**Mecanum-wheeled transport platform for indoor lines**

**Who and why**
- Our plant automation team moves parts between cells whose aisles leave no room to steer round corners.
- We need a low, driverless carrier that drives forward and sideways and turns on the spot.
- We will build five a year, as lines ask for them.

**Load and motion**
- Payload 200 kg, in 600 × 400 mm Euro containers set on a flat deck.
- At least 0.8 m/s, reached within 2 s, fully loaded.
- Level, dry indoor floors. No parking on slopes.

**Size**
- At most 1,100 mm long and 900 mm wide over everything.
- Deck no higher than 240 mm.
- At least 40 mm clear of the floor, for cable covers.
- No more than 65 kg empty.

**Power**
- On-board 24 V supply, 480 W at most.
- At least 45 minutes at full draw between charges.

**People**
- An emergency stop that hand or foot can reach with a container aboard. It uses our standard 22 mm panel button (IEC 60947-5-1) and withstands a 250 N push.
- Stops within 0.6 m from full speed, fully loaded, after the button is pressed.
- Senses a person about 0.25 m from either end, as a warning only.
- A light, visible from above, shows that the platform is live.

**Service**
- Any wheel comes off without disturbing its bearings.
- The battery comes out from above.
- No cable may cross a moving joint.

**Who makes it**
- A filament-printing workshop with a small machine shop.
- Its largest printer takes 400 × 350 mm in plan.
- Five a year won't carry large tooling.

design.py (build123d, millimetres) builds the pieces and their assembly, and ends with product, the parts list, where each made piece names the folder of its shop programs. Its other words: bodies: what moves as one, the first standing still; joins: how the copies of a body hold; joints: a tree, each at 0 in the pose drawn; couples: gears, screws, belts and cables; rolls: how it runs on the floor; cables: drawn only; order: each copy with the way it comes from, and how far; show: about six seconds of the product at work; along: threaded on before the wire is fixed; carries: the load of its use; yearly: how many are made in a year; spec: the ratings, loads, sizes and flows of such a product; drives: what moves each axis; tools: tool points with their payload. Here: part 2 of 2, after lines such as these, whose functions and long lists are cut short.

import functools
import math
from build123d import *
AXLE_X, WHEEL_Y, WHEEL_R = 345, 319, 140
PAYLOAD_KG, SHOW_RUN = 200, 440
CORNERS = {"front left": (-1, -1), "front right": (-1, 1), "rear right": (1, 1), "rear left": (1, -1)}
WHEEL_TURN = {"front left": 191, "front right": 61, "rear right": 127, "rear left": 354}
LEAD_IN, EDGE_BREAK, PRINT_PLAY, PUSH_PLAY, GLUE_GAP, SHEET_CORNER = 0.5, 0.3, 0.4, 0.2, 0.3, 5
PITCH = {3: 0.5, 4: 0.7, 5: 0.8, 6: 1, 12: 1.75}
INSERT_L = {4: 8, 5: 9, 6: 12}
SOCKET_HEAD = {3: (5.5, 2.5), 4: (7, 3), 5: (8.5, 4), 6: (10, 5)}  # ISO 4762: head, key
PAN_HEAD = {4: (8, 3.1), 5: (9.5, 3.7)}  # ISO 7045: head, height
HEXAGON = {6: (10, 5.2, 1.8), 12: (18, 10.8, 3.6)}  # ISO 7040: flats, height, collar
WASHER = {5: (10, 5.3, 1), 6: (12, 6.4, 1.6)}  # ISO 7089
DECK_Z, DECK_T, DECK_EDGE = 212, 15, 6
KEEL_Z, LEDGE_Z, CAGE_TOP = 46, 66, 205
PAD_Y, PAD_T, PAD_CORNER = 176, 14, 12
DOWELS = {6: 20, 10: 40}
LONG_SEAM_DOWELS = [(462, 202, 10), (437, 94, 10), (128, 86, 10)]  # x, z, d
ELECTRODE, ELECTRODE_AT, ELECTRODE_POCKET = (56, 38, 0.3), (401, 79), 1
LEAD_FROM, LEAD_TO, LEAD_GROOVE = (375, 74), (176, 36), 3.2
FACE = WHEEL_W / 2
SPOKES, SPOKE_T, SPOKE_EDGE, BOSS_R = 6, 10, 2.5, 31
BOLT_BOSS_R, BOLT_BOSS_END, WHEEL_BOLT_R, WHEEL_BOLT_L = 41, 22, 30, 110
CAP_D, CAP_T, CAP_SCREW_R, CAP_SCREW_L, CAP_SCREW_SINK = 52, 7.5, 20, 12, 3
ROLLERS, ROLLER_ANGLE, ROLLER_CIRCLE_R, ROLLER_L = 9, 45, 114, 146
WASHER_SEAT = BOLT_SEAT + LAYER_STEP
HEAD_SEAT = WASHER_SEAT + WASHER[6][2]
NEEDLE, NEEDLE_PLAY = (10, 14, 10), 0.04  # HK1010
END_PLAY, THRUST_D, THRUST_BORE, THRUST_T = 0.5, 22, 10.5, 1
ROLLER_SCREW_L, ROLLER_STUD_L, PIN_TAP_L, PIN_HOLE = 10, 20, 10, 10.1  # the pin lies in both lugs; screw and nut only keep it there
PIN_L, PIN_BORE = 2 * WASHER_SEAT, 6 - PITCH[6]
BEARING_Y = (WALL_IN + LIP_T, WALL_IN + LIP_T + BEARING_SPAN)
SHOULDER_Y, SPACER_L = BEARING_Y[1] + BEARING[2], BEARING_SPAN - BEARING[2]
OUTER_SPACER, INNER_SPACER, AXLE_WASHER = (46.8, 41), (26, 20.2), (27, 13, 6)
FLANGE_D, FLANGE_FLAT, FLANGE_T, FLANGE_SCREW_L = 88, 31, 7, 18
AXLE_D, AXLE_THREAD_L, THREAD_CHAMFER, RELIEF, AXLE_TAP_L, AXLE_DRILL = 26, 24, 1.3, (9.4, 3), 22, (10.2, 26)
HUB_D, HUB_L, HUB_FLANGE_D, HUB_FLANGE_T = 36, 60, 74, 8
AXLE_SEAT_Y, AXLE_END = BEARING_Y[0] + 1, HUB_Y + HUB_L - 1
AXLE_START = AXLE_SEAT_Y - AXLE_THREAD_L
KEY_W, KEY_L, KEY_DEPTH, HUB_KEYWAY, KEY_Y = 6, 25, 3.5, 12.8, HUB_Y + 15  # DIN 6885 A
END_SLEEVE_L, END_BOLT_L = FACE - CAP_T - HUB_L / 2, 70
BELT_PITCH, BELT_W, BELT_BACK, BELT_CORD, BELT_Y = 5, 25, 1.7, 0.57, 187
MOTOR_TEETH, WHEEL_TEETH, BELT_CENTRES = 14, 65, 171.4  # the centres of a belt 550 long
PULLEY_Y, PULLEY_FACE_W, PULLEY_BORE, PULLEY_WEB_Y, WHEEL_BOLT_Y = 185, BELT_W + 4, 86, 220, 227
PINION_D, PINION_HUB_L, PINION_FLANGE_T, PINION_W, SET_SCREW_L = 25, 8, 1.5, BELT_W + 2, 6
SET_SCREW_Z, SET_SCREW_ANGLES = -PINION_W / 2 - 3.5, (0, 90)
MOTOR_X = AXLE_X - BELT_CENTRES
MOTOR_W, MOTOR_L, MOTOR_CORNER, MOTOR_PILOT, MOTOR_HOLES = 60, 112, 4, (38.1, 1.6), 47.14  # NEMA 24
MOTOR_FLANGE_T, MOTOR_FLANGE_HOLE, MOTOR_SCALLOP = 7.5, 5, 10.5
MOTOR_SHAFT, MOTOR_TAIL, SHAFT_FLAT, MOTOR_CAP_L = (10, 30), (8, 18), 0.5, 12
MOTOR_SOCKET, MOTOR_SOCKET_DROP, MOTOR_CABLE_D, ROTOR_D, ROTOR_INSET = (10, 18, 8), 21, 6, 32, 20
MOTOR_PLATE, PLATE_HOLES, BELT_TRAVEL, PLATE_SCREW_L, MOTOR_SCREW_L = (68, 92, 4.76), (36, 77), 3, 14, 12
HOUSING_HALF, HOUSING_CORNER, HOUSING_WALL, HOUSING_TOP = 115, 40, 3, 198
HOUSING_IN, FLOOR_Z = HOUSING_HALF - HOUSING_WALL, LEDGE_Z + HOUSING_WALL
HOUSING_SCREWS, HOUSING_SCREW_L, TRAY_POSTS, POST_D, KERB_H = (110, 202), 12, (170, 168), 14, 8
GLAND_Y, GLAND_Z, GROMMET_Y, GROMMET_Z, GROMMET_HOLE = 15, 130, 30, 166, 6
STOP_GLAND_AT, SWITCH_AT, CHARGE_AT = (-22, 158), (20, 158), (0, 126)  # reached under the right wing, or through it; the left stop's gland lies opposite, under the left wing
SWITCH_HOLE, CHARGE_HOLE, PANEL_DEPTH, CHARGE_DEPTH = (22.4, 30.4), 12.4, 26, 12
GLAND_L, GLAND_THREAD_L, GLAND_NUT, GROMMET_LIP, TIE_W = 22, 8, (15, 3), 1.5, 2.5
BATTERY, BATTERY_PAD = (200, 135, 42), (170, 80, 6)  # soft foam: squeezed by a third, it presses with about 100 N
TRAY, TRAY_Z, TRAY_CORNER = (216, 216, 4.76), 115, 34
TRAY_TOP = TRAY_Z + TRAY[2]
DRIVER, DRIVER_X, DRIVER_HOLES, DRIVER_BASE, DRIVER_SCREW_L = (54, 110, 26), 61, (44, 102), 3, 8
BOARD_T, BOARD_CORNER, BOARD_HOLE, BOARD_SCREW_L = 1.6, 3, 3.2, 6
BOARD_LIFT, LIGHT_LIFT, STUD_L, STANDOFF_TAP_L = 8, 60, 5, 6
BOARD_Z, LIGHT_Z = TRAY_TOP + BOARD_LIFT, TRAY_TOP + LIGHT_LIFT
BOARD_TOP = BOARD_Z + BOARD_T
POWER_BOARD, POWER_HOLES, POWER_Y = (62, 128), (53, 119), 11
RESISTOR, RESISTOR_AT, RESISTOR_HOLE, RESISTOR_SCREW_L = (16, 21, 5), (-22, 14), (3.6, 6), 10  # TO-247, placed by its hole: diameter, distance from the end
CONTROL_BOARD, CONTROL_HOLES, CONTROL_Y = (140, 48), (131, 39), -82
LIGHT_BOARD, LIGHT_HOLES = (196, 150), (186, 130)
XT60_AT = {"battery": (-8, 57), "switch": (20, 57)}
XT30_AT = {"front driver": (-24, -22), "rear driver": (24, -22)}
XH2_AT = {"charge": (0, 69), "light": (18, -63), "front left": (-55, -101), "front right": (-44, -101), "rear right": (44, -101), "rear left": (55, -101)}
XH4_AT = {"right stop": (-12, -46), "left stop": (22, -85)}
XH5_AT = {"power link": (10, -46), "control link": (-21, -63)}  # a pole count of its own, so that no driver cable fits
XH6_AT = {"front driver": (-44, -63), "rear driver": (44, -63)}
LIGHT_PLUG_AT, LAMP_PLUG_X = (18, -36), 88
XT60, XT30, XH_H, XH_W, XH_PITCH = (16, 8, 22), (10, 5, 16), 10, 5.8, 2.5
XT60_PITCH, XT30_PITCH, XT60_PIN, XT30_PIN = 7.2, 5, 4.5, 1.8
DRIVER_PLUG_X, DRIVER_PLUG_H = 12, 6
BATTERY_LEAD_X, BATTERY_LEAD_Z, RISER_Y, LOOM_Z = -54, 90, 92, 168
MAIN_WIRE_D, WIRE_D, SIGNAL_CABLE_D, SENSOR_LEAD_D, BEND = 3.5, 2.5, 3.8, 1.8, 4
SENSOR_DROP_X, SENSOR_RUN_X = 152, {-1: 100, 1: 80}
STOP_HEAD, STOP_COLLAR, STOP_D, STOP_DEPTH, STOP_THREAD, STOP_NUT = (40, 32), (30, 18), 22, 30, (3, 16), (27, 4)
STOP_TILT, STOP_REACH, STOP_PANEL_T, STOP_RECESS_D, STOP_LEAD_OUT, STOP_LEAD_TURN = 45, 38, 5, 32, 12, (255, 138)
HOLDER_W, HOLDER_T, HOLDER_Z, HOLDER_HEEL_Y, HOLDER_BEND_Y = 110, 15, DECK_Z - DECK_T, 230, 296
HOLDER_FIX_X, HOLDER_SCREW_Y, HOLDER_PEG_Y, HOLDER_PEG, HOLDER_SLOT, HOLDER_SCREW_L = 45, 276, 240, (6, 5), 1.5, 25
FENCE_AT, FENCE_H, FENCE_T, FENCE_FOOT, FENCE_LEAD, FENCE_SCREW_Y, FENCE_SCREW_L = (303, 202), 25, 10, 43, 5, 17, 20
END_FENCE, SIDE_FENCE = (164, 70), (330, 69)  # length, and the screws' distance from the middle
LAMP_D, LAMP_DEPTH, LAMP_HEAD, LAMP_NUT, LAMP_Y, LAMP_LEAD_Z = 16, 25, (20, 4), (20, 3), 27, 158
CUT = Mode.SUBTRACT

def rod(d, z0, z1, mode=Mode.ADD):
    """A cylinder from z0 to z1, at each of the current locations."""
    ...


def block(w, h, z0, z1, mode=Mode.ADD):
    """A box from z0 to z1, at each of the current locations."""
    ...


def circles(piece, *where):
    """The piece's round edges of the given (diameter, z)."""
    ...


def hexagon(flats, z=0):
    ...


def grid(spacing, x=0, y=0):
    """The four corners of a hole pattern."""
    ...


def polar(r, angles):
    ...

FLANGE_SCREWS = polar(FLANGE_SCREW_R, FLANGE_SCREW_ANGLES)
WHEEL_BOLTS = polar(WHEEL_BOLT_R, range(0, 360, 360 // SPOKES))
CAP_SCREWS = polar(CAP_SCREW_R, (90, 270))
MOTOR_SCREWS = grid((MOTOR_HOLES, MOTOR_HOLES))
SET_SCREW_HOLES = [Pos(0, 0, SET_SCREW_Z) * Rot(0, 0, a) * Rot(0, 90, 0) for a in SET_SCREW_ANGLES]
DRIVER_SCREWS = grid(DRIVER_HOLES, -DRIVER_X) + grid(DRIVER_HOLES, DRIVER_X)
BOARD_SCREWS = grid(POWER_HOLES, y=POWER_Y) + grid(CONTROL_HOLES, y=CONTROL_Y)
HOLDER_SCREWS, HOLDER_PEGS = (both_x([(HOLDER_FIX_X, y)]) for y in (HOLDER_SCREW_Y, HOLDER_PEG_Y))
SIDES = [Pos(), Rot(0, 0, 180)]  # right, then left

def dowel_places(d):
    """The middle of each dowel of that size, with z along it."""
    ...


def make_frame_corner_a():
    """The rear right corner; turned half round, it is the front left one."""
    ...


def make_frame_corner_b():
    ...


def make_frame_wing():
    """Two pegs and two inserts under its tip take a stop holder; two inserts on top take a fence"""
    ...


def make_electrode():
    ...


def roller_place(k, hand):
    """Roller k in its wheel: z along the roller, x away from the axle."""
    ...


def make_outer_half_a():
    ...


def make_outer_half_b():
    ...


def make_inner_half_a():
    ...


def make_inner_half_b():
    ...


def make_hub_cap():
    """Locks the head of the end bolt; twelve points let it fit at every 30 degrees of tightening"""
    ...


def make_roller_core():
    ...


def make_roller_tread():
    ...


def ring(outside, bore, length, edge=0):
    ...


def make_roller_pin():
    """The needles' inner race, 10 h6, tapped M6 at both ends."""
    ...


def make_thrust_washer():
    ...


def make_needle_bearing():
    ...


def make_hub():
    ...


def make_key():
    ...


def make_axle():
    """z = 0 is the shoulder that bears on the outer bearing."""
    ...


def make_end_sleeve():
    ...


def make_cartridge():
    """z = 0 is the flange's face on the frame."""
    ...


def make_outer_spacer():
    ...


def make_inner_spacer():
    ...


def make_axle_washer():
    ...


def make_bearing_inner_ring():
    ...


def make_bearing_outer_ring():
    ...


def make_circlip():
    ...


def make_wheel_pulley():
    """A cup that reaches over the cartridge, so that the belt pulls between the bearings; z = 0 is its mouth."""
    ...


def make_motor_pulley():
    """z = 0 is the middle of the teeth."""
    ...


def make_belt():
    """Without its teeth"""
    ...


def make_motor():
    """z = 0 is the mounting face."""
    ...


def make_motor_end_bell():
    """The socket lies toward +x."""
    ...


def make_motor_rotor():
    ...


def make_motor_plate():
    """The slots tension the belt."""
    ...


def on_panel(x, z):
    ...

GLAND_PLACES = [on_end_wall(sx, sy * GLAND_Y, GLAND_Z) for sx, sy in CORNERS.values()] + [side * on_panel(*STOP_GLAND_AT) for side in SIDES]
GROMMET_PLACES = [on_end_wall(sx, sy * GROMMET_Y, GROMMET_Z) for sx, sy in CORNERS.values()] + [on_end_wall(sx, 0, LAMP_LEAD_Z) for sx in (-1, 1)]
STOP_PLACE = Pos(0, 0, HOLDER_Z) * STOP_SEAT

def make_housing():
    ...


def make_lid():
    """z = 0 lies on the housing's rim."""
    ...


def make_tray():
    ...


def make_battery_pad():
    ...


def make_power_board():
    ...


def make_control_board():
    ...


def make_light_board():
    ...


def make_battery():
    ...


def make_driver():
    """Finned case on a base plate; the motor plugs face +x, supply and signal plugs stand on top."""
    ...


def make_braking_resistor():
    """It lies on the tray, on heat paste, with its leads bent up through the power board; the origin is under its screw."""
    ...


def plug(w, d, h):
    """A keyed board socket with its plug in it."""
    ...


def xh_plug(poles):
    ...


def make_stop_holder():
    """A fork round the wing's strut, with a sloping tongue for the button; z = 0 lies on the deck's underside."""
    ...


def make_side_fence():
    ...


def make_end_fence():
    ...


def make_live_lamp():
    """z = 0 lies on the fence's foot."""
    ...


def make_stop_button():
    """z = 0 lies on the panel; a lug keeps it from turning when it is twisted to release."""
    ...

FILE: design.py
def make_main_switch():
    w, h = SWITCH_HOLE
    with BuildPart() as p:
        block(w + 3, h + 3, 0, 2)
        with Locations(Pos(0, 0, 2) * Rot(10, 0, 0)):
            Box(w - 4, h - 6, 6)
        block(w - PRINT_PLAY, h - PRINT_PLAY, -PANEL_DEPTH, 0)
        block(w / 2, h + 1, -HOUSING_WALL - 4, -HOUSING_WALL)
    return p.part


def make_charge_socket():
    with BuildPart() as p:
        rod(15, 0, 2)
        rod(12, -CHARGE_DEPTH, 7)
        rod(9, 1, 7, CUT)
    return p.part


def make_gland():
    with BuildPart() as p:
        rod(12, -GLAND_THREAD_L, GLAND_L)
        extrude(hexagon(15), 3.5)
        rod(16.7, 5.5, GLAND_L - 5)
        Hole(MOTOR_CABLE_D / 2)
    return p.part


def make_grommet():
    with BuildPart() as p:
        rod(GROMMET_HOLE, -HOUSING_WALL, 0)
        rod(GROMMET_HOLE + 2 * GROMMET_LIP, 0, GROMMET_LIP)
        rod(GROMMET_HOLE + 2 * GROMMET_LIP, -HOUSING_WALL - GROMMET_LIP, -HOUSING_WALL)
        Hole(GROMMET_HOLE / 2 - GROMMET_LIP)
    return p.part


def make_cable_tie():
    """Drawn tight on an electrode's or end lamp's lead behind its grommet, it takes any pull off the plug."""
    with BuildPart() as p:
        rod(SENSOR_LEAD_D + 2.4, 0, TIE_W)
        with Locations((SENSOR_LEAD_D / 2 + 2.5, 0)):
            block(4, 4, 0, TIE_W + 2)
        Hole(SENSOR_LEAD_D / 2)
    return p.part


# ---------------------------------------------------------------- standard fasteners

def cap_screw(m, length):
    head, key = SOCKET_HEAD[m]
    with BuildPart() as p:
        rod(head, 0, m)
        rod(m, -length, 0)
        chamfer(circles(p, (head, m), (m, -length)), m / 10)
        extrude(hexagon(key, m / 2), m, mode=CUT)
    return p.part


def pan_screw(m, length):
    head, high = PAN_HEAD[m]
    with BuildPart() as p:
        rod(head, 0, high)
        fillet(circles(p, (head, high)), high / 2)
        rod(m, -length, 0)
        with PolarLocations(0, 2, angular_range=180):
            block(m, m / 4, high / 3, high, CUT)
    return p.part


def hexagon_bolt(m, length):
    with BuildPart() as p:
        extrude(hexagon(HEXAGON[m][0]), CAP_T)
        rod(m, -length, 0)
    return p.part


def nut(m, flats, high, collar=0):
    with BuildPart() as p:
        extrude(hexagon(flats), high)
        if collar:
            rod(0.9 * flats, high, high + collar)
        Hole(m / 2)
    return p.part


def insert(m):
    with BuildPart() as p:
        rod(m + 1, -INSERT_L[m], 0)
        Hole(m / 2)
    return p.part


def dowel(d):
    with BuildPart() as p:
        rod(d, 0, DOWELS[d])
        chamfer(p.edges().filter_by(GeomType.CIRCLE), d / 10)
    return p.part


def set_screw(m, length):
    with BuildPart() as p:
        rod(m, -length, 0)
        extrude(hexagon(m / 2, -m / 2), m, mode=CUT)
    return p.part


def standoff(length):
    with BuildPart() as p:
        extrude(hexagon(5.5), length)
        rod(3, -STUD_L, 0)
        rod(3, length - STANDOFF_TAP_L, length, CUT)
    return p.part


# ---------------------------------------------------------------- places

def drive_place(corner, y=0):
    """On the axle, y from the vehicle's middle: z outward, x toward the motor."""
    sx, sy = CORNERS[corner]
    return Location(Plane((sx * AXLE_X, sy * y, WHEEL_R), (-sx, 0, 0), (0, sy, 0)))


def cartridge_place(corner):
    """On the flange's seat: z outward, y up."""
    sx, sy = CORNERS[corner]
    return Location(Plane((sx * AXLE_X, sy * PAD_Y, WHEEL_R), (-sy, 0, 0), (0, sy, 0)))


def motor_place(corner, y):
    """On the motor's axis: z outward, x down."""
    sx, sy = CORNERS[corner]
    return Location(Plane((sx * MOTOR_X, sy * y, WHEEL_R), (0, 0, -1), (0, sy, 0)))


def wheel_place(corner):
    (sx, sy), [(x, z)] = CORNERS[corner], polar(1, [WHEEL_TURN[corner]])
    return Location(Plane((sx * AXLE_X, sy * WHEEL_Y, WHEEL_R), (x, 0, z), (0, sy, 0)))


def hand_of(corner):
    """1 for hand A, -1 for hand B: the rollers on the floor lie across the diagonals, so that the wheels can turn the vehicle."""
    return -math.prod(CORNERS[corner])


FLIP = Rot(180, 0, 0)
STOP_PLACES = [side * STOP_PLACE for side in SIDES]
HOLDER_SCREW_PLACES = [side * Pos(x, y, HOLDER_Z) * FLIP for side in SIDES for x, y in HOLDER_SCREWS]
SIDE_FENCE_PLACES = [side * Pos(0, FENCE_AT[1], DECK_Z) for side in SIDES]
END_FENCE_PLACES = [Rot(0, 0, a) * Pos(0, FENCE_AT[0], DECK_Z) for a in (90, -90)]  # front, then rear
FENCE_SCREW_PLACES = [place * Pos(x, FENCE_SCREW_Y) for places, (_, far) in ((SIDE_FENCE_PLACES, SIDE_FENCE), (END_FENCE_PLACES, END_FENCE)) for place in places for x in (-far, far)]
WHEELS = [wheel_place(c) for c in CORNERS]
ROLLER_PLACES = [wheel_place(c) * roller_place(k, hand_of(c)) for c in CORNERS for k in range(ROLLERS)]
PLATE_PLACES = [drive_place(c, PAD_Y) * Pos(BELT_CENTRES) for c in CORNERS]
PLATE_SCREW_PLACES = [place * Pos(*at) for place in PLATE_PLACES for at in grid(PLATE_HOLES)]
CARTRIDGE_PLACES = [cartridge_place(c) for c in CORNERS]
FLANGE_SCREW_PLACES = [place * Pos(*at) for place in CARTRIDGE_PLACES for at in FLANGE_SCREWS]
WHEEL_BOLT_PLACES = [place * Pos(*at) for place in WHEELS for at in WHEEL_BOLTS]
CAP_SCREW_PLACES = [place * Pos(*at) for place in WHEELS for at in CAP_SCREWS]
PINION_PLACES = [motor_place(c, BELT_Y + BELT_W / 2) for c in CORNERS]
SET_SCREW_PLACES = [place * hole * Pos(0, 0, MOTOR_SHAFT[0] / 2 - flat) for place in PINION_PLACES for hole, flat in zip(SET_SCREW_HOLES, (SHAFT_FLAT, 0))]
DRIVER_PLACES = [Rot(0, 0, a) * Pos(DRIVER_X, 0, TRAY_TOP) for a in (180, 0)]
ELECTRODE_Z = DECK_Z - DECK_T + ELECTRODE_POCKET - ELECTRODE[2]
BEHIND_WALL = Pos(0, 0, -HOUSING_WALL) * FLIP


def copies(piece, places, shift=Pos()):
    return [piece.moved(place * shift) for place in places]


def at_height(points, z):
    return [Pos(x, y, z) for x, y in points]


def on_axles(*ys):
    return [drive_place(c, y) for c in CORNERS for y in ys]


# ---------------------------------------------------------------- cables

def cable(d, colour, *corners):
    """Straight runs between the corners, with a bend of four diameters' radius at each."""
    at = [Vector(c) for c in corners]
    ways = [(b - a).normalized() for a, b in zip(at, at[1:])]
    through = [(at[0], ways[0])]
    for corner, before, after in zip(at[1:], ways, ways[1:]):
        back = BEND * d * math.tan(math.radians(before.get_angle(after)) / 2)
        through += [(corner - before * back, before), (corner + after * back, after)] if back else [(corner, after)]
    through.append((at[-1], ways[-1]))
    return {"d": d, "finish": f"{colour} rubber", "through": [["frame", list(p), list(w)] for p, w in through]}


def arch(d, colour, start, end, top=LOOM_Z):
    return cable(d, colour, start, (*start[:2], top), (*end[:2], top), end)


def loom():
    xh, xt60, xt30 = (BOARD_TOP + h for h in (XH_H, XT60[2], XT30[2]))
    driver_top, panel_back = TRAY_TOP + DRIVER[2] + DRIVER_PLUG_H, HOUSING_HALF - PANEL_DEPTH
    tie, cables = HOUSING_IN - GROMMET_LIP, []
    for colour, pole in (("red", 0.5), ("black", -0.5)):
        lead, (x, y) = BATTERY_LEAD_X + pole * XT60_PITCH, XT60_AT["battery"]
        x += pole * XT60_PITCH
        cables.append(cable(MAIN_WIRE_D, colour, (lead, BATTERY[1] / 2, BATTERY_LEAD_Z), (lead, RISER_Y, BATTERY_LEAD_Z), (lead, RISER_Y, LOOM_Z), (x, y, LOOM_Z), (x, y, xt60)))
        x, y, z = XT60_AT["switch"][0] + pole * XT60_PITCH, XT60_AT["switch"][1], LOOM_Z
        cables.append(cable(MAIN_WIRE_D, "red", (x, panel_back, z), (x, y, z), (x, y, xt60)))
        for sx, (x, y) in zip((-1, 1), XT30_AT.values()):
            pin = pole * XT30_PITCH
            cables.append(arch(WIRE_D, colour, (x, y + pin, xt30), (sx * (DRIVER_X - DRIVER_PLUG_X), pin, driver_top)))
    for sx, name in ((-1, "front driver"), (1, "rear driver")):
        cables.append(arch(SIGNAL_CABLE_D, "grey", (*XH6_AT[name], xh), (sx * (DRIVER_X + DRIVER_PLUG_X), 0, driver_top)))
    x, low = STOP_GLAND_AT
    cables.append(arch(SIGNAL_CABLE_D, "grey", (*XH5_AT["power link"], xh), (*XH5_AT["control link"], xh), low))
    lead = [(STOP_PLACE * Pos(0, 0, -STOP_DEPTH - out)).position for out in (0, STOP_LEAD_OUT)]
    lead += [(x, *STOP_LEAD_TURN), *((x, y, low) for y in (HOUSING_HALF + GLAND_L + STOP_LEAD_OUT, HOUSING_HALF))]
    for way, plug_at in (([*lead, (x, POWER_Y, low)], XH4_AT["right stop"]), ([(-a, -b, c) for a, b, c in lead], XH4_AT["left stop"])):
        cables.append(cable(SIGNAL_CABLE_D, "black", *way, (*plug_at, low), (*plug_at, xh)))
    x, z = CHARGE_AT
    cables.append(cable(WIRE_D, "black", (x, HOUSING_HALF - CHARGE_DEPTH, z), (x, RISER_Y, z), (x, RISER_Y, xt60), (*XH2_AT["charge"], xt60), (*XH2_AT["charge"], xh)))
    cables.append(arch(WIRE_D, "white", (*XH2_AT["light"], xh), (*LIGHT_PLUG_AT, LIGHT_Z - XH_H), xt60))
    for end in (-1, 1):
        lamp_x, plug_x = end * (FENCE_AT[0] + LAMP_Y), end * LAMP_PLUG_X
        cables.append(cable(SENSOR_LEAD_D, "black", (lamp_x, 0, DECK_Z + FENCE_T - LAMP_DEPTH), (lamp_x, 0, LAMP_LEAD_Z), (plug_x, 0, LAMP_LEAD_Z), (plug_x, 0, LIGHT_Z - XH_H)))
    for name, (sx, sy) in CORNERS.items():
        motor = [(DRIVER_X + DRIVER[0] / 2 + DRIVER_PLUG_H, GLAND_Y, GLAND_Z), (MOTOR_X, GLAND_Y, GLAND_Z), (MOTOR_X, PAD_Y - MOTOR_L - MOTOR_SOCKET[2], WHEEL_R - MOTOR_SOCKET_DROP)]
        sensor = [(*LEAD_FROM, ELECTRODE_Z - SENSOR_LEAD_D / 2), (*LEAD_TO, ELECTRODE_Z + SENSOR_LEAD_D / 2), *((x, GROMMET_Y, GROMMET_Z) for x in (SENSOR_DROP_X, tie, SENSOR_RUN_X[sy]))]
        motor, sensor = ([(sx * x, sy * y, z) for x, y, z in way] for way in (motor, sensor))
        cables.append(cable(MOTOR_CABLE_D, "black", *motor))
        cables.append(cable(SENSOR_LEAD_D, "black", *sensor, (sx * SENSOR_RUN_X[sy], CONTROL_Y, GROMMET_Z), (*XH2_AT[name], GROMMET_Z), (*XH2_AT[name], xh)))
    return cables


# ---------------------------------------------------------------- bodies, joints and order

def of(piece, index, each=1):
    """The names of that piece's copies in the wheel or roller of that index."""
    return [f"{piece}-{index * each + k + 1}" for k in range(each)]


def one(piece, index):
    return of(piece, index)[0]


def handed(piece, wheel, hands="AB"):
    return one(f"{piece} {hands[wheel % 2]}", wheel // 2)


def half_of(side, wheel):
    return handed(f"{side} half", wheel, "BA")


def axis_of(place, way=1):
    return list(place.z_axis.direction * way)


def put(names, way=None, travel=30):
    return {"put": names, "from": list(way), "travel": travel} if way else {"put": names}


def bodies():
    found = {"frame": []}
    for i, corner in enumerate(CORNERS):
        counts = {"Axle": 1, "Axle washer": 1, "Axle nut": 1, "Inner spacer": 1, "Bearing inner ring": 2, "Key": 1, "Hub": 1, "Wheel pulley": 1,
                  "Wheel insert": SPOKES, "Wheel washer": SPOKES, "Wheel bolt": SPOKES, "End sleeve": 1, "End bolt": 1, "Hub cap": 1, "Cap insert": 2,
                  "Cap screw": 2, "Roller pin": ROLLERS, "Thrust washer": 2 * ROLLERS, "Roller washer": 2 * ROLLERS, "Roller screw": ROLLERS,
                  "Roller stud": ROLLERS, "Roller nut": ROLLERS}
        found[f"{corner} wheel"] = [half_of("Outer", i), half_of("Inner", i), *(c for piece, n in counts.items() for c in of(piece, i, n))]
        found[f"{corner} rotor"] = [one("Motor rotor", i), one("Motor pulley", i), *of("Set screw", i, 2)]
    for n in range(len(ROLLER_PLACES)):
        found[f"roller {n + 1}"] = [one("Roller core", n), one("Roller tread", n), *of("Needle bearing", n, 2)]
    return found


def joints():
    def hinge(name, on, place, axis):
        return {"name": name, "type": "hinge", "on": on, "moves": name, "at": list(place.position), "axis": axis}
    found = []
    for i, corner in enumerate(CORNERS):
        found += [hinge(f"{corner} wheel", "frame", WHEELS[i], [0, 1, 0]), hinge(f"{corner} rotor", "frame", PINION_PLACES[i], [0, 1, 0])]
    for n, place in enumerate(ROLLER_PLACES):
        found.append(hinge(f"roller {n + 1}", f"{list(CORNERS)[n // ROLLERS]} wheel", place, axis_of(place)))
    return found


def joins():
    found = [["Lid-1", "Housing-1", "snap"], ["Main switch-1", "Housing-1", "snap"], ["Battery pad-1", "Tray-1", "glue"], ["Braking resistor-1", "Power board-1", "solder"]]

    def join(names, to, how):
        found.extend([name, to, how] for name in names)
    for i, (sx, sy) in enumerate(CORNERS.values()):
        frame, wing = handed("Frame corner", i), one("Frame wing", sy > 0)
        seam_dowels = [one("Frame dowel", i), *of("Deck dowel", i, 2)]
        join([wing, one("Electrode", i), *seam_dowels, *long_seam_dowels(sx > 0)], frame, "glue")
        join(seam_dowels, wing, "glue")
        join(of("Bearing inner ring", i, 2), one("Axle", i), "press")
        join(of("Cartridge insert", i, len(FLANGE_SCREWS)) + of("Plate insert", i, 4) + of("Fence insert", len(CORNERS) + i), frame, "press")
        join(of("Housing insert", i), wing, "press")
        join(of("Wheel insert", i, SPOKES) + of("Cap insert", i, 2), half_of("Outer", i), "press")
        join(of("Tray insert", i), "Housing-1", "press")
    for side, wing in enumerate(("Frame wing-2", "Frame wing-1")):
        join(of("Holder insert", side, 2) + of("Fence insert", side, 2), wing, "press")
    for end in (0, 1):
        join(of("Frame corner A", end), one("Frame corner B", end), "glue")
    for n in range(len(ROLLER_PLACES)):
        join(of("Roller tread", n), one("Roller core", n), "overmould")
        join(of("Needle bearing", n, 2), one("Roller core", n), "press")
    for board, plugs in BOARD_PLUGS.items():
        join(plugs, board, "solder")
    return found


def long_seam_dowels(end):
    return [one("Frame dowel", len(CORNERS) + end * len(LONG_SEAM_DOWELS) + k) for k in range(len(LONG_SEAM_DOWELS))]


BOARD_PLUGS = {
    "Power board-1": [*of("Main plug", 0, 2), *of("Driver plug", 0, 2), "Two pole plug-1", "Four pole plug-1", "Five pole plug-1"],
    "Control board-1": [*of("Two pole plug", 0, 6)[1:], "Four pole plug-2", "Five pole plug-2", *of("Six pole plug", 0, 2)],
    "Light board-1": ["Two pole plug-7", "Two pole plug-8", "Two pole plug-9"],
}
ABOVE, BELOW, FRONT, REAR, LEFT, RIGHT = (0, 0, 1), (0, 0, -1), (-1, 0, 0), (1, 0, 0), (0, -1, 0), (0, 1, 0)


def frame_order():
    steps = [put(["Frame corner A-1"]), put(long_seam_dowels(0), RIGHT), put(["Frame corner B-1"], RIGHT),
             put(of("Deck dowel", 0, 4) + of("Frame dowel", 0, 2), REAR), put(["Frame wing-1"], REAR), put(["Frame wing-2"], REAR),
             put(of("Deck dowel", 1, 4) + of("Frame dowel", 1, 2), REAR),
             {"group": "rear end", "steps": [put(["Frame corner A-2"]), put(long_seam_dowels(1), LEFT), put(["Frame corner B-2"], LEFT)]},
             put(["@rear end"], REAR), put(of("Housing insert", 0, 4), ABOVE), put(of("Holder insert", 0, 4), BELOW), put(of("Fence insert", 0, 8), ABOVE)]
    for i, (sx, sy) in enumerate(CORNERS.values()):
        steps.append({"put": of("Electrode", i), "path": [[0, 0, -30], [-50 * sx, 0, 0], [0, 0, -140]]})
        steps.append(put(of("Cartridge insert", i, len(FLANGE_SCREWS)) + of("Plate insert", i, 4), (0, sy, 0)))
    return steps


def roller_order(n):
    place = ROLLER_PLACES[n]
    ends, outward = (axis_of(place), axis_of(place, -1)), list(place.x_axis.direction)
    steps = [put(of("Roller core", n)), {"put": of("Roller tread", n), "in_place": "poured"},
             *(put([name], way) for name, way in zip(of("Needle bearing", n, 2), ends))]
    return [{"group": f"roller {n + 1}", "steps": steps}, put([f"@roller {n + 1}"], outward, 60), put(of("Thrust washer", n, 2), outward, 40),
            put(of("Roller pin", n), ends[0], PIN_L + 40), put(of("Roller stud", n), ends[1], 40),
            *(put([name], way) for name, way in zip(of("Roller washer", n, 2), ends)), put(of("Roller screw", n), ends[0], 40), put(of("Roller nut", n), ends[1])]


def drive_order(i, corner):
    """Cartridge, motor and wheel are built on the bench. The wheel comes off by its cap and end bolt, which frees the belt."""
    out, back = axis_of(WHEELS[i]), axis_of(WHEELS[i], -1)
    inner, outer = zip(of("Bearing outer ring", i, 2), of("Bearing inner ring", i, 2))
    cartridge = [put(of("Axle", i)), put(outer, back, 100), put(of("Inner spacer", i), back, 90), put(of("Outer spacer", i), back, 90), put(inner, back, 50),
                 put(of("Cartridge", i), back, 100), put(of("Circlip", i), out, 150), put(of("Axle washer", i), back), put(of("Axle nut", i), back),
                 put(of("Key", i), list(WHEELS[i].x_axis.direction))]
    motor = [put([one(piece, i) for piece in ("Motor", "Motor end bell", "Motor rotor")]), put(of("Motor pulley", i), out, 40),
             *(put(of("Set screw", k), axis_of(SET_SCREW_PLACES[k])) for k in (2 * i, 2 * i + 1)),
             put(of("Motor plate", i), out, 40), put(of("Motor screw", i, 4), back, MOTOR_L + 20)]
    # The wheel bolts are only drawn tight once the nine pins have clocked the halves
    wheel = [put([half_of("Outer", i)]), put(of("Wheel insert", i, SPOKES), back), put(of("Cap insert", i, 2), out), put(of("Hub", i), back, 40),
             put([half_of("Inner", i)], back, 40), put(of("Wheel pulley", i), back), put(of("Wheel washer", i, SPOKES), back, 50),
             put(of("Wheel bolt", i, SPOKES), back, 160), *(step for k in range(ROLLERS) for step in roller_order(i * ROLLERS + k))]
    return [{"group": f"{corner} cartridge", "steps": cartridge}, put([f"@{corner} cartridge"], out, 70), put(of("Cartridge screw", i, len(FLANGE_SCREWS)), out, 60),
            {"group": f"{corner} motor", "steps": motor}, put([f"@{corner} motor"], out, 200), put(of("Plate washer", i, 4), out), put(of("Plate screw", i, 4), out),
            {"put": of("Belt", i), "in_place": "wound"},  # the endless belt is hung on slack, and tensioned to 150 N a run once the wheel is on
            {"group": f"{corner} wheel", "steps": wheel}, put([f"@{corner} wheel"], out, 180), put(of("End sleeve", i), out, 70), put(of("End bolt", i), out, 90),
            put(of("Hub cap", i), out), put(of("Cap screw", i, 2), out)]


def housing_order():
    """Plugs and fuse lie under the light board; the tray lifts out to free the battery."""
    housing = [put(["Housing-1"]), put(of("Tray insert", 0, 4), ABOVE, 100)]
    for end, way in enumerate((FRONT, REAR)):
        housing.append(put(of("Grommet", end, 2) + of("Grommet", len(CORNERS) + end), way, 10))
    tray = [put(["Tray-1"]), put(["Battery pad-1"], BELOW), put(of("Driver", 0, 2), ABOVE), put(of("Driver screw", 0, 8), ABOVE),
            put(["Braking resistor-1"], ABOVE), put(["Resistor screw-1"], ABOVE), put(of("Short standoff", 0, 8), ABOVE), put(of("Long standoff", 0, 4), ABOVE)]
    boards = [{"group": board[:-2].lower(), "steps": [put([board]), put(plugs, way)]} for (board, plugs), way in zip(BOARD_PLUGS.items(), (ABOVE, ABOVE, BELOW))]
    tray += [*boards[:2], put(["@power board"], ABOVE, 60), put(["@control board"], ABOVE, 60), put(of("Board screw", 0, 8), ABOVE, 60)]
    steps = [{"group": "housing", "steps": housing}, put(["@housing"], ABOVE, 160), put(of("Housing screw", 0, 4), ABOVE, 160)]
    for i, place in enumerate(GLAND_PLACES[:len(CORNERS)]):
        steps += [put(of("Gland", i), axis_of(place), 40), put(of("Gland nut", i), axis_of(place, -1), 10)]
    stops, fences = [], []
    for k, (side, out) in enumerate((("right", 90), ("left", -90))):
        stop = [put(of("Stop holder", k)), put(of("Stop button", k), axis_of(STOP_PLACES[k]), 50), put(of("Stop button nut", k), axis_of(STOP_PLACES[k], -1), 40)]
        stops += [{"group": f"{side} stop", "steps": stop}, {"put": [f"@{side} stop"], "path": [[0, 0, -10], [0, out, 0]]},
                  put(of("Holder washer", k, 2), BELOW), put(of("Holder screw", k, 2), BELOW, 40)]
    for k, end in enumerate(("front", "rear")):
        lit = [put(of("End fence", k)), put(of("Live lamp", k), ABOVE, 40), put(of("Live lamp nut", k), BELOW)]
        fences += [put(of("Side fence", k), ABOVE), {"group": f"{end} fence", "steps": lit}, put([f"@{end} fence"], ABOVE, 60)]
    fences += [put(of("Fence washer", 0, 8), ABOVE), put(of("Fence screw", 0, 8), ABOVE, 40)]
    return steps + [
        {"put": ["Charge socket-1"], "path": [[0, 40, 0], [50, 0, 0], [0, 180, 0]]}, put(["Charge socket nut-1"], LEFT, 15),
        {"put": ["Gland-5"], "path": [[0, 40, 0], [-40, 0, 0], [0, 200, 0]]}, put(["Gland nut-5"], LEFT, 10),
        {"put": ["Gland-6"], "path": [[0, -40, 0], [40, 0, 0], [0, -200, 0]]}, put(["Gland nut-6"], RIGHT, 10),
        {"put": ["Main switch-1"], "path": [[0, 55, 0], [40, 0, 0], [0, 180, 0]]}, {"put": of("Cable tie", 0, 6), "in_place": "tied"},
        *stops, *fences,
        put(["Battery-1"], ABOVE, 150), {"group": "tray", "steps": tray}, put(["@tray"], ABOVE, 110), put(of("Tray screw", 0, 4), ABOVE, 110),
        boards[2], put(["@light board"], ABOVE, 50), put(of("Board screw", 2, 4), ABOVE, 40), put(["Lid-1"], ABOVE)]


if __name__ == "__main__":
    half_turns = [Rot(0, 0, 180), Rot(0, 0, 0)]
    roller_ends = [place * end for place in ROLLER_PLACES for end in (Pos(), FLIP)]
    assembly = Compound(children=[
        *copies(make_frame_corner_a(), half_turns),  # Frame corner A
        *copies(make_frame_corner_b(), half_turns),  # Frame corner B
        *copies(make_frame_wing(), half_turns),  # Frame wing
        *copies(dowel(10), dowel_places(10), Pos(0, 0, -DOWELS[10] / 2)),  # Frame dowel
        *copies(dowel(6), dowel_places(6), Pos(0, 0, -DOWELS[6] / 2)),  # Deck dowel
        *copies(make_electrode(), at_height(grid([2 * v for v in ELECTRODE_AT]), ELECTRODE_Z)),  # Electrode
        *copies(make_cartridge(), CARTRIDGE_PLACES),  # Cartridge
        *copies(insert(6), FLANGE_SCREW_PLACES),  # Cartridge insert
        *copies(cap_screw(6, FLANGE_SCREW_L), FLANGE_SCREW_PLACES, Pos(0, 0, FLANGE_T)),  # Cartridge screw
        *copies(make_bearing_outer_ring(), on_axles(*BEARING_Y)),  # Bearing outer ring
        *copies(make_bearing_inner_ring(), on_axles(*BEARING_Y)),  # Bearing inner ring
        *copies(make_outer_spacer(), on_axles(BEARING_Y[1] - SPACER_L)),  # Outer spacer
        *copies(make_inner_spacer(), on_axles(BEARING_Y[1] - SPACER_L)),  # Inner spacer
        *copies(make_circlip(), on_axles(SHOULDER_Y)),  # Circlip
        *copies(make_axle(), WHEELS, Pos(0, 0, SHOULDER_Y - WHEEL_Y)),  # Axle
        *copies(make_axle_washer(), on_axles(BEARING_Y[0]), FLIP),  # Axle washer
        *copies(nut(12, *HEXAGON[12]), on_axles(BEARING_Y[0] - AXLE_WASHER[2]), FLIP),  # Axle nut
        *copies(make_key(), WHEELS, Pos(0, 0, KEY_Y - WHEEL_Y)),  # Key
        *copies(make_hub(), WHEELS),  # Hub
        *copies(make_outer_half_a(), WHEELS[1::2]),  # Outer half A
        *copies(make_outer_half_b(), WHEELS[::2]),  # Outer half B
        *copies(make_inner_half_a(), WHEELS[1::2]),  # Inner half A
        *copies(make_inner_half_b(), WHEELS[::2]),  # Inner half B
        *copies(make_wheel_pulley(), WHEELS, Pos(0, 0, PULLEY_Y - WHEEL_Y)),  # Wheel pulley
        *copies(insert(6), WHEEL_BOLT_PLACES, Pos(0, 0, HUB_FLANGE_T / 2) * FLIP),  # Wheel insert
        *copies(ring(*WASHER[6]), WHEEL_BOLT_PLACES, Pos(0, 0, WHEEL_BOLT_Y - WHEEL_Y) * FLIP),  # Wheel washer
        *copies(cap_screw(6, WHEEL_BOLT_L), WHEEL_BOLT_PLACES, Pos(0, 0, WHEEL_BOLT_Y - WASHER[6][2] - WHEEL_Y) * FLIP),  # Wheel bolt
        *copies(make_end_sleeve(), WHEELS, Pos(0, 0, HUB_L / 2)),  # End sleeve
        *copies(hexagon_bolt(12, END_BOLT_L), WHEELS, Pos(0, 0, FACE - CAP_T)),  # End bolt
        *copies(make_hub_cap(), WHEELS, Pos(0, 0, FACE - CAP_T)),  # Hub cap
        *copies(insert(4), CAP_SCREW_PLACES, Pos(0, 0, FACE - CAP_T)),  # Cap insert
        *copies(pan_screw(4, CAP_SCREW_L), CAP_SCREW_PLACES, Pos(0, 0, FACE - CAP_SCREW_SINK)),  # Cap screw
        *copies(make_roller_core(), ROLLER_PLACES),  # Roller core
        *copies(make_roller_tread(), ROLLER_PLACES),  # Roller tread
        *copies(make_needle_bearing(), roller_ends, Pos(0, 0, ROLLER_L / 2 - NEEDLE[2])),  # Needle bearing
        *copies(make_roller_pin(), ROLLER_PLACES),  # Roller pin
        *copies(make_thrust_washer(), roller_ends, Pos(0, 0, ROLLER_L / 2 + END_PLAY)),  # Thrust washer
        *copies(ring(*WASHER[6]), roller_ends, Pos(0, 0, WASHER_SEAT)),  # Roller washer
        *copies(cap_screw(6, ROLLER_SCREW_L), ROLLER_PLACES, Pos(0, 0, HEAD_SEAT)),  # Roller screw
        *copies(set_screw(6, ROLLER_STUD_L), ROLLER_PLACES, FLIP * Pos(0, 0, HEAD_SEAT - ROLLER_SCREW_L + ROLLER_STUD_L)),  # Roller stud
        *copies(nut(6, *HEXAGON[6]), ROLLER_PLACES, Pos(0, 0, -HEAD_SEAT) * FLIP * Rot(0, 0, 30)),  # Roller nut
        *copies(make_motor_plate(), PLATE_PLACES),  # Motor plate
        *copies(insert(5), PLATE_SCREW_PLACES),  # Plate insert
        *copies(ring(*WASHER[5]), PLATE_SCREW_PLACES, Pos(0, 0, MOTOR_PLATE[2])),  # Plate washer
        *copies(cap_screw(5, PLATE_SCREW_L), PLATE_SCREW_PLACES, Pos(0, 0, MOTOR_PLATE[2] + WASHER[5][2])),  # Plate screw
        *copies(make_motor(), [motor_place(c, PAD_Y) for c in CORNERS]),  # Motor
        *copies(make_motor_end_bell(), [motor_place(c, PAD_Y - MOTOR_L) for c in CORNERS]),  # Motor end bell
        *copies(make_motor_rotor(), [motor_place(c, PAD_Y) for c in CORNERS]),  # Motor rotor
        *copies(cap_screw(4, MOTOR_SCREW_L), [place * Pos(x, y, -MOTOR_FLANGE_T) for place in PLATE_PLACES for x, y in MOTOR_SCREWS], FLIP),  # Motor screw
        *copies(make_motor_pulley(), PINION_PLACES),  # Motor pulley
        *copies(set_screw(4, SET_SCREW_L), SET_SCREW_PLACES, Pos(0, 0, SET_SCREW_L)),  # Set screw
        *copies(make_belt(), on_axles(BELT_Y)),  # Belt
        make_housing(),  # Housing-1
        Pos(0, 0, HOUSING_TOP) * make_lid(),  # Lid-1
        *copies(insert(5), at_height(grid(HOUSING_SCREWS), LEDGE_Z)),  # Housing insert
        *copies(pan_screw(5, HOUSING_SCREW_L), at_height(grid(HOUSING_SCREWS), FLOOR_Z)),  # Housing screw
        Pos(0, 0, FLOOR_Z) * make_battery(),  # Battery-1
        Pos(0, 0, TRAY_Z - BATTERY_PAD[2]) * make_battery_pad(),  # Battery pad-1
        Pos(0, 0, TRAY_Z) * make_tray(),  # Tray-1
        *copies(insert(4), at_height(grid(TRAY_POSTS), TRAY_Z)),  # Tray insert
        *copies(pan_screw(4, CAP_SCREW_L), at_height(grid(TRAY_POSTS), TRAY_TOP)),  # Tray screw
        *copies(make_driver(), DRIVER_PLACES),  # Driver
        *copies(cap_screw(3, DRIVER_SCREW_L), at_height(DRIVER_SCREWS, TRAY_TOP + DRIVER_BASE)),  # Driver screw
        Pos(*RESISTOR_AT, TRAY_TOP) * make_braking_resistor(),  # Braking resistor-1
        Pos(*RESISTOR_AT, TRAY_TOP + RESISTOR[2]) * cap_screw(3, RESISTOR_SCREW_L),  # Resistor screw-1
        *copies(standoff(BOARD_LIFT), at_height(BOARD_SCREWS, TRAY_TOP)),  # Short standoff
        *copies(standoff(LIGHT_LIFT), at_height(grid(LIGHT_HOLES), TRAY_TOP)),  # Long standoff
        Pos(0, POWER_Y, BOARD_Z) * make_power_board(),  # Power board-1
        Pos(0, CONTROL_Y, BOARD_Z) * make_control_board(),  # Control board-1
        Pos(0, 0, LIGHT_Z) * make_light_board(),  # Light board-1

        *copies(cap_screw(3, BOARD_SCREW_L), at_height(BOARD_SCREWS, BOARD_TOP) + at_height(grid(LIGHT_HOLES), LIGHT_Z + BOARD_T)),  # Board screw
        *copies(plug(*XT60), at_height(XT60_AT.values(), BOARD_TOP)),  # Main plug
        *copies(plug(*XT30), at_height(XT30_AT.values(), BOARD_TOP), Rot(0, 0, 90)),  # Driver plug
        *copies(xh_plug(2), at_height(XH2_AT.values(), BOARD_TOP) + [Pos(*at, LIGHT_Z) * FLIP for at in (LIGHT_PLUG_AT, (-LAMP_PLUG_X, 0), (LAMP_PLUG_X, 0))]),  # Two pole plug
        *copies(xh_plug(4), at_height(XH4_AT.values(), BOARD_TOP)),  # Four pole plug
        *copies(xh_plug(5), at_height(XH5_AT.values(), BOARD_TOP)),  # Five pole plug
        *copies(xh_plug(6), at_height(XH6_AT.values(), BOARD_TOP)),  # Six pole plug
        *copies(make_gland(), GLAND_PLACES),  # Gland
        *copies(nut(12, *GLAND_NUT), GLAND_PLACES, BEHIND_WALL),  # Gland nut
        *copies(make_grommet(), GROMMET_PLACES),  # Grommet
        *copies(make_cable_tie(), GROMMET_PLACES, BEHIND_WALL * Pos(0, 0, GROMMET_LIP)),  # Cable tie
        *copies(make_stop_holder(), SIDES, Pos(0, 0, HOLDER_Z)),  # Stop holder
        *copies(insert(5), HOLDER_SCREW_PLACES),  # Holder insert
        *copies(ring(*WASHER[5]), HOLDER_SCREW_PLACES, Pos(0, 0, HOLDER_T)),  # Holder washer
        *copies(cap_screw(5, HOLDER_SCREW_L), HOLDER_SCREW_PLACES, Pos(0, 0, HOLDER_T + WASHER[5][2])),  # Holder screw
        *copies(make_stop_button(), STOP_PLACES),  # Stop button
        *copies(nut(STOP_D, *STOP_NUT), STOP_PLACES, Pos(0, 0, -STOP_PANEL_T) * FLIP),  # Stop button nut
        *copies(make_side_fence(), SIDE_FENCE_PLACES),  # Side fence
        *copies(make_end_fence(), END_FENCE_PLACES),  # End fence
        *copies(insert(5), FENCE_SCREW_PLACES),  # Fence insert
        *copies(ring(*WASHER[5]), FENCE_SCREW_PLACES, Pos(0, 0, FENCE_T)),  # Fence washer
        *copies(cap_screw(5, FENCE_SCREW_L), FENCE_SCREW_PLACES, Pos(0, 0, FENCE_T + WASHER[5][2])),  # Fence screw
        *copies(make_live_lamp(), END_FENCE_PLACES, Pos(0, LAMP_Y, FENCE_T)),  # Live lamp
        *copies(nut(LAMP_D, *LAMP_NUT), END_FENCE_PLACES, Pos(0, LAMP_Y, 0) * FLIP),  # Live lamp nut
        on_panel(*SWITCH_AT) * make_main_switch(),  # Main switch-1
        on_panel(*CHARGE_AT) * make_charge_socket(),  # Charge socket-1
        on_panel(*CHARGE_AT) * BEHIND_WALL * nut(12, *GLAND_NUT),  # Charge socket nut-1
    ])


def made(material, finish, *names):
    return {name: {"folder": name.lower().replace(" ", "_"), "material": material, "finish": finish} for name in names}


def thread(d, z0, z1, male=False, at=(0, 0), pitch=None):
    return {"male": male, "d": d, "pitch": pitch or PITCH[d], "from": [*at, z0], "to": [*at, z1]}


def unit(name, material, finish, grams, *threads):
    return {"bought": name, "material": material, "finish": finish, "grams": grams, "threads": list(threads)}


STEPPER = "stepper motor NEMA 24, 60 x 112, two shaft ends, 4.5 Nm 5 A, for 24 V drivers"
PIECES = {
    **made("PETG", "#1e1e20 plastic", "Frame corner A", "Frame corner B", "Frame wing", "Outer half A", "Outer half B", "Inner half A", "Inner half B",
           "Hub cap", "Wheel pulley", "Roller core", "Stop holder", "Side fence", "End fence"),
    **made("PETG", "#fbf6ff plastic", "Housing", "Lid"),
    **made("TPU", "#121214 plastic", "Roller tread"),
    **made("aluminium 6061-T6", "black anodised aluminium", "Cartridge", "Motor plate"),
    **made("aluminium 6061-T6", "aluminium", "Hub", "End sleeve", "Outer spacer", "Tray"),
    **made("alloy steel 42CrMo4", "steel", "Axle"),
    **made("steel C45", "steel", "Inner spacer", "Axle washer"),
    **made("case-hardening steel 16MnCr5", "steel", "Roller pin"),
    **made("acetal (POM)", "black plastic", "Thrust washer"),
    **made("copper", "copper", "Electrode"),
    **made("FR4", "green plastic", "Power board", "Control board"),
    **made("FR4", "white plastic", "Light board"),
    **made("foam", "dark grey foam", "Battery pad"),
    # Screws of wheels and drives have a nylon locking patch (DIN 267-28), and those in M5 and M6 inserts take 1.4 Nm
    **{name: {"bought": size} for name, size in {
        "Deck dowel": f"ISO2338 6x{DOWELS[6]}", "Frame dowel": f"ISO2338 10x{DOWELS[10]}",
        "Cartridge insert": f"INSERT M6x{INSERT_L[6]}", "Wheel insert": f"INSERT M6x{INSERT_L[6]}", "Plate insert": f"INSERT M5x{INSERT_L[5]}",
        "Housing insert": f"INSERT M5x{INSERT_L[5]}", "Cap insert": f"INSERT M4x{INSERT_L[4]}", "Tray insert": f"INSERT M4x{INSERT_L[4]}",
        "Cartridge screw": f"ISO4762 M6x{FLANGE_SCREW_L}", "Wheel bolt": f"ISO4762 M6x{WHEEL_BOLT_L}", "Roller screw": f"ISO4762 M6x{ROLLER_SCREW_L}",
        "Plate screw": f"ISO4762 M5x{PLATE_SCREW_L}", "Motor screw": f"ISO4762 M4x{MOTOR_SCREW_L}", "Driver screw": f"ISO4762 M3x{DRIVER_SCREW_L}",
        "Board screw": f"ISO4762 M3x{BOARD_SCREW_L}", "Cap screw": f"ISO7045 M4x{CAP_SCREW_L}", "Tray screw": f"ISO7045 M4x{CAP_SCREW_L}",
        "Housing screw": f"ISO7045 M5x{HOUSING_SCREW_L}", "Set screw": f"ISO4026 M4x{SET_SCREW_L}", "End bolt": f"ISO4017 M12x{END_BOLT_L}",
        "Axle nut": "ISO7040 M12", "Roller nut": "ISO7040 M6", "Roller washer": "ISO7089 M6", "Wheel washer": "ISO7089 M6", "Plate washer": "ISO7089 M5",
        "Holder insert": f"INSERT M5x{INSERT_L[5]}", "Holder screw": f"ISO4762 M5x{HOLDER_SCREW_L}", "Holder washer": "ISO7089 M5",
        "Fence insert": f"INSERT M5x{INSERT_L[5]}", "Fence screw": f"ISO4762 M5x{FENCE_SCREW_L}", "Fence washer": "ISO7089 M5",
        "Resistor screw": f"ISO4762 M3x{RESISTOR_SCREW_L}", "Roller stud": f"ISO4026 M6x{ROLLER_STUD_L}", "Bearing outer ring": "BEARING 6204", "Bearing inner ring": "BEARING 6204"}.items()},
    "Needle bearing": unit("needle bearing HK1010", "bearing steel 100Cr6", "steel", 4),
    "Circlip": {**unit("circlip DIN 472 47 x 1.75", "spring steel", "blackened steel", 7), "flexible": True},
    "Key": unit(f"parallel key DIN 6885 A {KEY_W} x {KEY_W} x {KEY_L}", "steel C45", "steel", 7),
    "Motor": unit(STEPPER, "mild steel S235", "black paint", 1150),
    "Motor end bell": unit(STEPPER, "aluminium A380", "aluminium", 100),
    "Motor rotor": unit(STEPPER, "steel C45", "steel", 450),
    "Motor pulley": unit(f"timing pulley HTD 5M, {MOTOR_TEETH} teeth, bore 10, for a belt of {BELT_W}", "aluminium 6061-T6", "aluminium", 25,
                         *({**thread(4, 0, 0), "from": [*mouth, SET_SCREW_Z], "to": [*bore, SET_SCREW_Z]}
                           for mouth, bore in zip(polar(PINION_D / 2, SET_SCREW_ANGLES), polar(MOTOR_SHAFT[0] / 2, SET_SCREW_ANGLES)))),
    "Belt": unit(f"toothed belt HTD 550-5M-{BELT_W}", "rubber CR", "black rubber", 50),
    "Battery": unit("lithium-ion battery pack 7S6P 24 V 20 Ah, with 40 A protection board and thermistor", "PVC", "blue plastic", 2300),
    "Driver": unit("dual stepper driver 24 V, 2 x 5 A, step and direction, with plugs", "aluminium 6061-T6", "black anodised aluminium", 220),
    "Braking resistor": unit("power resistor TO-247, 1 ohm 140 W, with insulated back", "bakelite", "black plastic", 6),
    "Short standoff": unit(f"hexagon spacer M3 x {BOARD_LIFT}, male and female", "brass C360", "brass", 2, thread(3, 0, -STUD_L, True), thread(3, BOARD_LIFT, BOARD_LIFT - STANDOFF_TAP_L)),
    "Long standoff": unit(f"hexagon spacer M3 x {LIGHT_LIFT}, male and female", "brass C360", "brass", 13, thread(3, 0, -STUD_L, True), thread(3, LIGHT_LIFT, LIGHT_LIFT - STANDOFF_TAP_L)),
    "Main plug": unit("XT60 board connector with plug, 30 A", "PA6", "yellow plastic", 7),
    "Driver plug": unit("XT30 board connector with plug, 15 A", "PA6", "yellow plastic", 2),
    "Two pole plug": unit("JST XH board connector with plug, 2 poles, 3 A", "PA6", "white plastic", 1),
    "Four pole plug": unit("JST XH board connector with plug, 4 poles, 3 A", "PA6", "white plastic", 1),
    "Five pole plug": unit("JST XH board connector with plug, 5 poles, 3 A", "PA6", "white plastic", 1),
    "Six pole plug": unit("JST XH board connector with plug, 6 poles, 3 A", "PA6", "white plastic", 1),
    "Gland": {"bought": "GLAND M12", "finish": "black plastic"},
    "Gland nut": unit("gland lock nut M12 x 1.5", "brass C360", "chrome", 2, thread(12, 0, GLAND_NUT[1], pitch=1.5)),
    "Grommet": unit("rubber grommet, 6 mm hole, 3 mm wall", "rubber", "black rubber", 0.3),
    "Cable tie": unit(f"cable tie {TIE_W} x 100", "PA6", "black plastic", 0.1),
    "Stop button": unit("emergency stop switch 22 mm, latching 40 mm mushroom on a yellow collar, two NC contacts, 30 V 2 A, sealed back with four-core lead",
                        "PA6", "red plastic", 50, thread(STOP_D, -STOP_THREAD[0], -STOP_THREAD[1], True, pitch=1)),
    "Stop button nut": unit("panel nut M22 x 1", "PA6", "black plastic", 1, thread(STOP_D, 0, STOP_NUT[1], pitch=1)),
    "Live lamp": unit("LED panel lamp 16 mm, white, 24 V 20 mA, with two-core lead", "PA6", "white plastic", 10, thread(LAMP_D, 0, -LAMP_DEPTH, True, pitch=1)),
    "Live lamp nut": unit("panel nut M16 x 1", "PA6", "black plastic", 1, thread(LAMP_D, 0, LAMP_NUT[1], pitch=1)),
    "Main switch": unit("snap-in rocker switch 22 x 30, 30 V 30 A", "PA6", "black plastic", 16),
    "Charge socket": unit("charging socket GX12, 2 poles, 5 A", "zinc", "chrome", 6, thread(12, 0, -CHARGE_DEPTH, True, pitch=1)),
    "Charge socket nut": unit("panel nut M12 x 1", "brass C360", "chrome", 2, thread(12, 0, GLAND_NUT[1], pitch=1)),
}
PIECES["Axle"]["threads"] = [thread(12, AXLE_START - SHOULDER_Y, AXLE_SEAT_Y - RELIEF[1] - SHOULDER_Y, True), thread(12, AXLE_END - SHOULDER_Y, AXLE_END - AXLE_TAP_L - SHOULDER_Y)]
PIECES["Roller pin"]["threads"] = [thread(6, end * PIN_L / 2, end * (PIN_L / 2 - PIN_TAP_L)) for end in (1, -1)]
PIECES["Roller screw"]["finish"] = "steel"
PIECES["Roller washer"]["finish"] = "blackened steel"
for bright in ("Roller stud", "Cap screw", "End bolt"):
    PIECES[bright]["finish"] = "zinc steel"

product = {
    "name": "Printed omnidirectional transport platform on mecanum wheels",
    "yearly": 5,
    "pieces": PIECES,
    "bodies": bodies(),
    "joins": joins(),
    "joints": joints(),
    "couples": [{"follows": f"{c} rotor", "drive": f"{c} wheel", "between": [one("Motor pulley", i), one("Wheel pulley", i)], "belt": one("Belt", i)} for i, c in enumerate(CORNERS)],
    # 3 Nm running (3.5 A) and 4.5 Nm starting (5 A), times 65 / 14, less the belt's loss; 60 rpm is 0.88 m/s
    "drives": [{"joint": f"{c} wheel", "by": [one("Motor", i), one("Motor rotor", i)], "rated": 13, "peak": 20, "speed": 360} for i, c in enumerate(CORNERS)],
    "rolls": {"along": [1, 0, 0], "wheels": [[f"{c} wheel", *of("Roller tread", i, ROLLERS)] for i, c in enumerate(CORNERS)]},
    "tools": [{"on": "Frame wing-1", "at": [0, 0, DECK_Z], "payload_kg": PAYLOAD_KG}],  # the load stands on all six segments of the deck
    "carries": [{"on": [c for piece in ("Frame corner A", "Frame corner B", "Frame wing") for c in of(piece, 0, 2)], "newtons": round(PAYLOAD_KG * 9.81)}],
    # Rails: battery 24 V (29.4 charged), 20 A peak, by 2.5 mm2 wires to the power board: 30 A fuse, main switch, then
    #   motor rail 24 V 2 x 10 A: through the contactor K1 and 1.5 mm2 wires to the two dual drivers;
    #   control rail 24 V 1 A: through a 2 A fuse and the link cable to the control board, which makes 5 V 1 A and 3.3 V 0.5 A.
    # Motors: one channel of the front or rear driver each (5 A a phase at most), by a screened cable of 4 x 0.75 mm2 through a gland.
    # Drivers: step, direction and enable by a six-core cable each from the control board. There are no brakes, encoders or fans.
    # Stop buttons: four cores each through a gland, from the right one to the power board and from the left one to the control board.
    #   The link cable's five cores (24 V, ground, coil feed, 5 V out and back) put them in series: one contact of each opens K1's coil, the other the 5 V of the drivers' inputs.
    #   K1 then lays the motor rail to ground through 1 ohm, which the tray cools, so that the motors slow the vehicle; without current nothing holds it on a slope.
    # Electrodes: a screened lead each, bonded into its groove, to the control board's capacitance converter, which drives the screens.
    # Light board: 24 V 0.14 A, two cores from the control board; 0.02 A of it goes on to each end lamp, by two cores.
    # Charge socket: 29.4 V 2 A, two cores to the power board, and by a diode and a 3 A fuse to the battery.
    "cables": loom(),
    "order": [*frame_order(), *(step for i, c in enumerate(CORNERS) for step in drive_order(i, c)), *housing_order()],
    "show": [{"light": True, "seconds": 0.5},
             {"move": {"roll": -SHOW_RUN}, "seconds": 1.5},
             {"move": {"roll": SHOW_RUN, **{f"roller {n + 1}": 360 for n in range(len(ROLLER_PLACES))}}, "seconds": 2.5},
             {"move": {"roll": 0}, "seconds": 1.5}],
    "spec": {"size": [1000, 800, None], "grams": 55000, "volts": 24, "watts": 480,
             "loads": [*({"joint": f"{c} wheel", "newton_metres": 20} for c in CORNERS), *({"on": one("Stop button", k), "newtons": 250, "way": axis_of(place, -1)} for k, place in enumerate(STOP_PLACES))]},
}
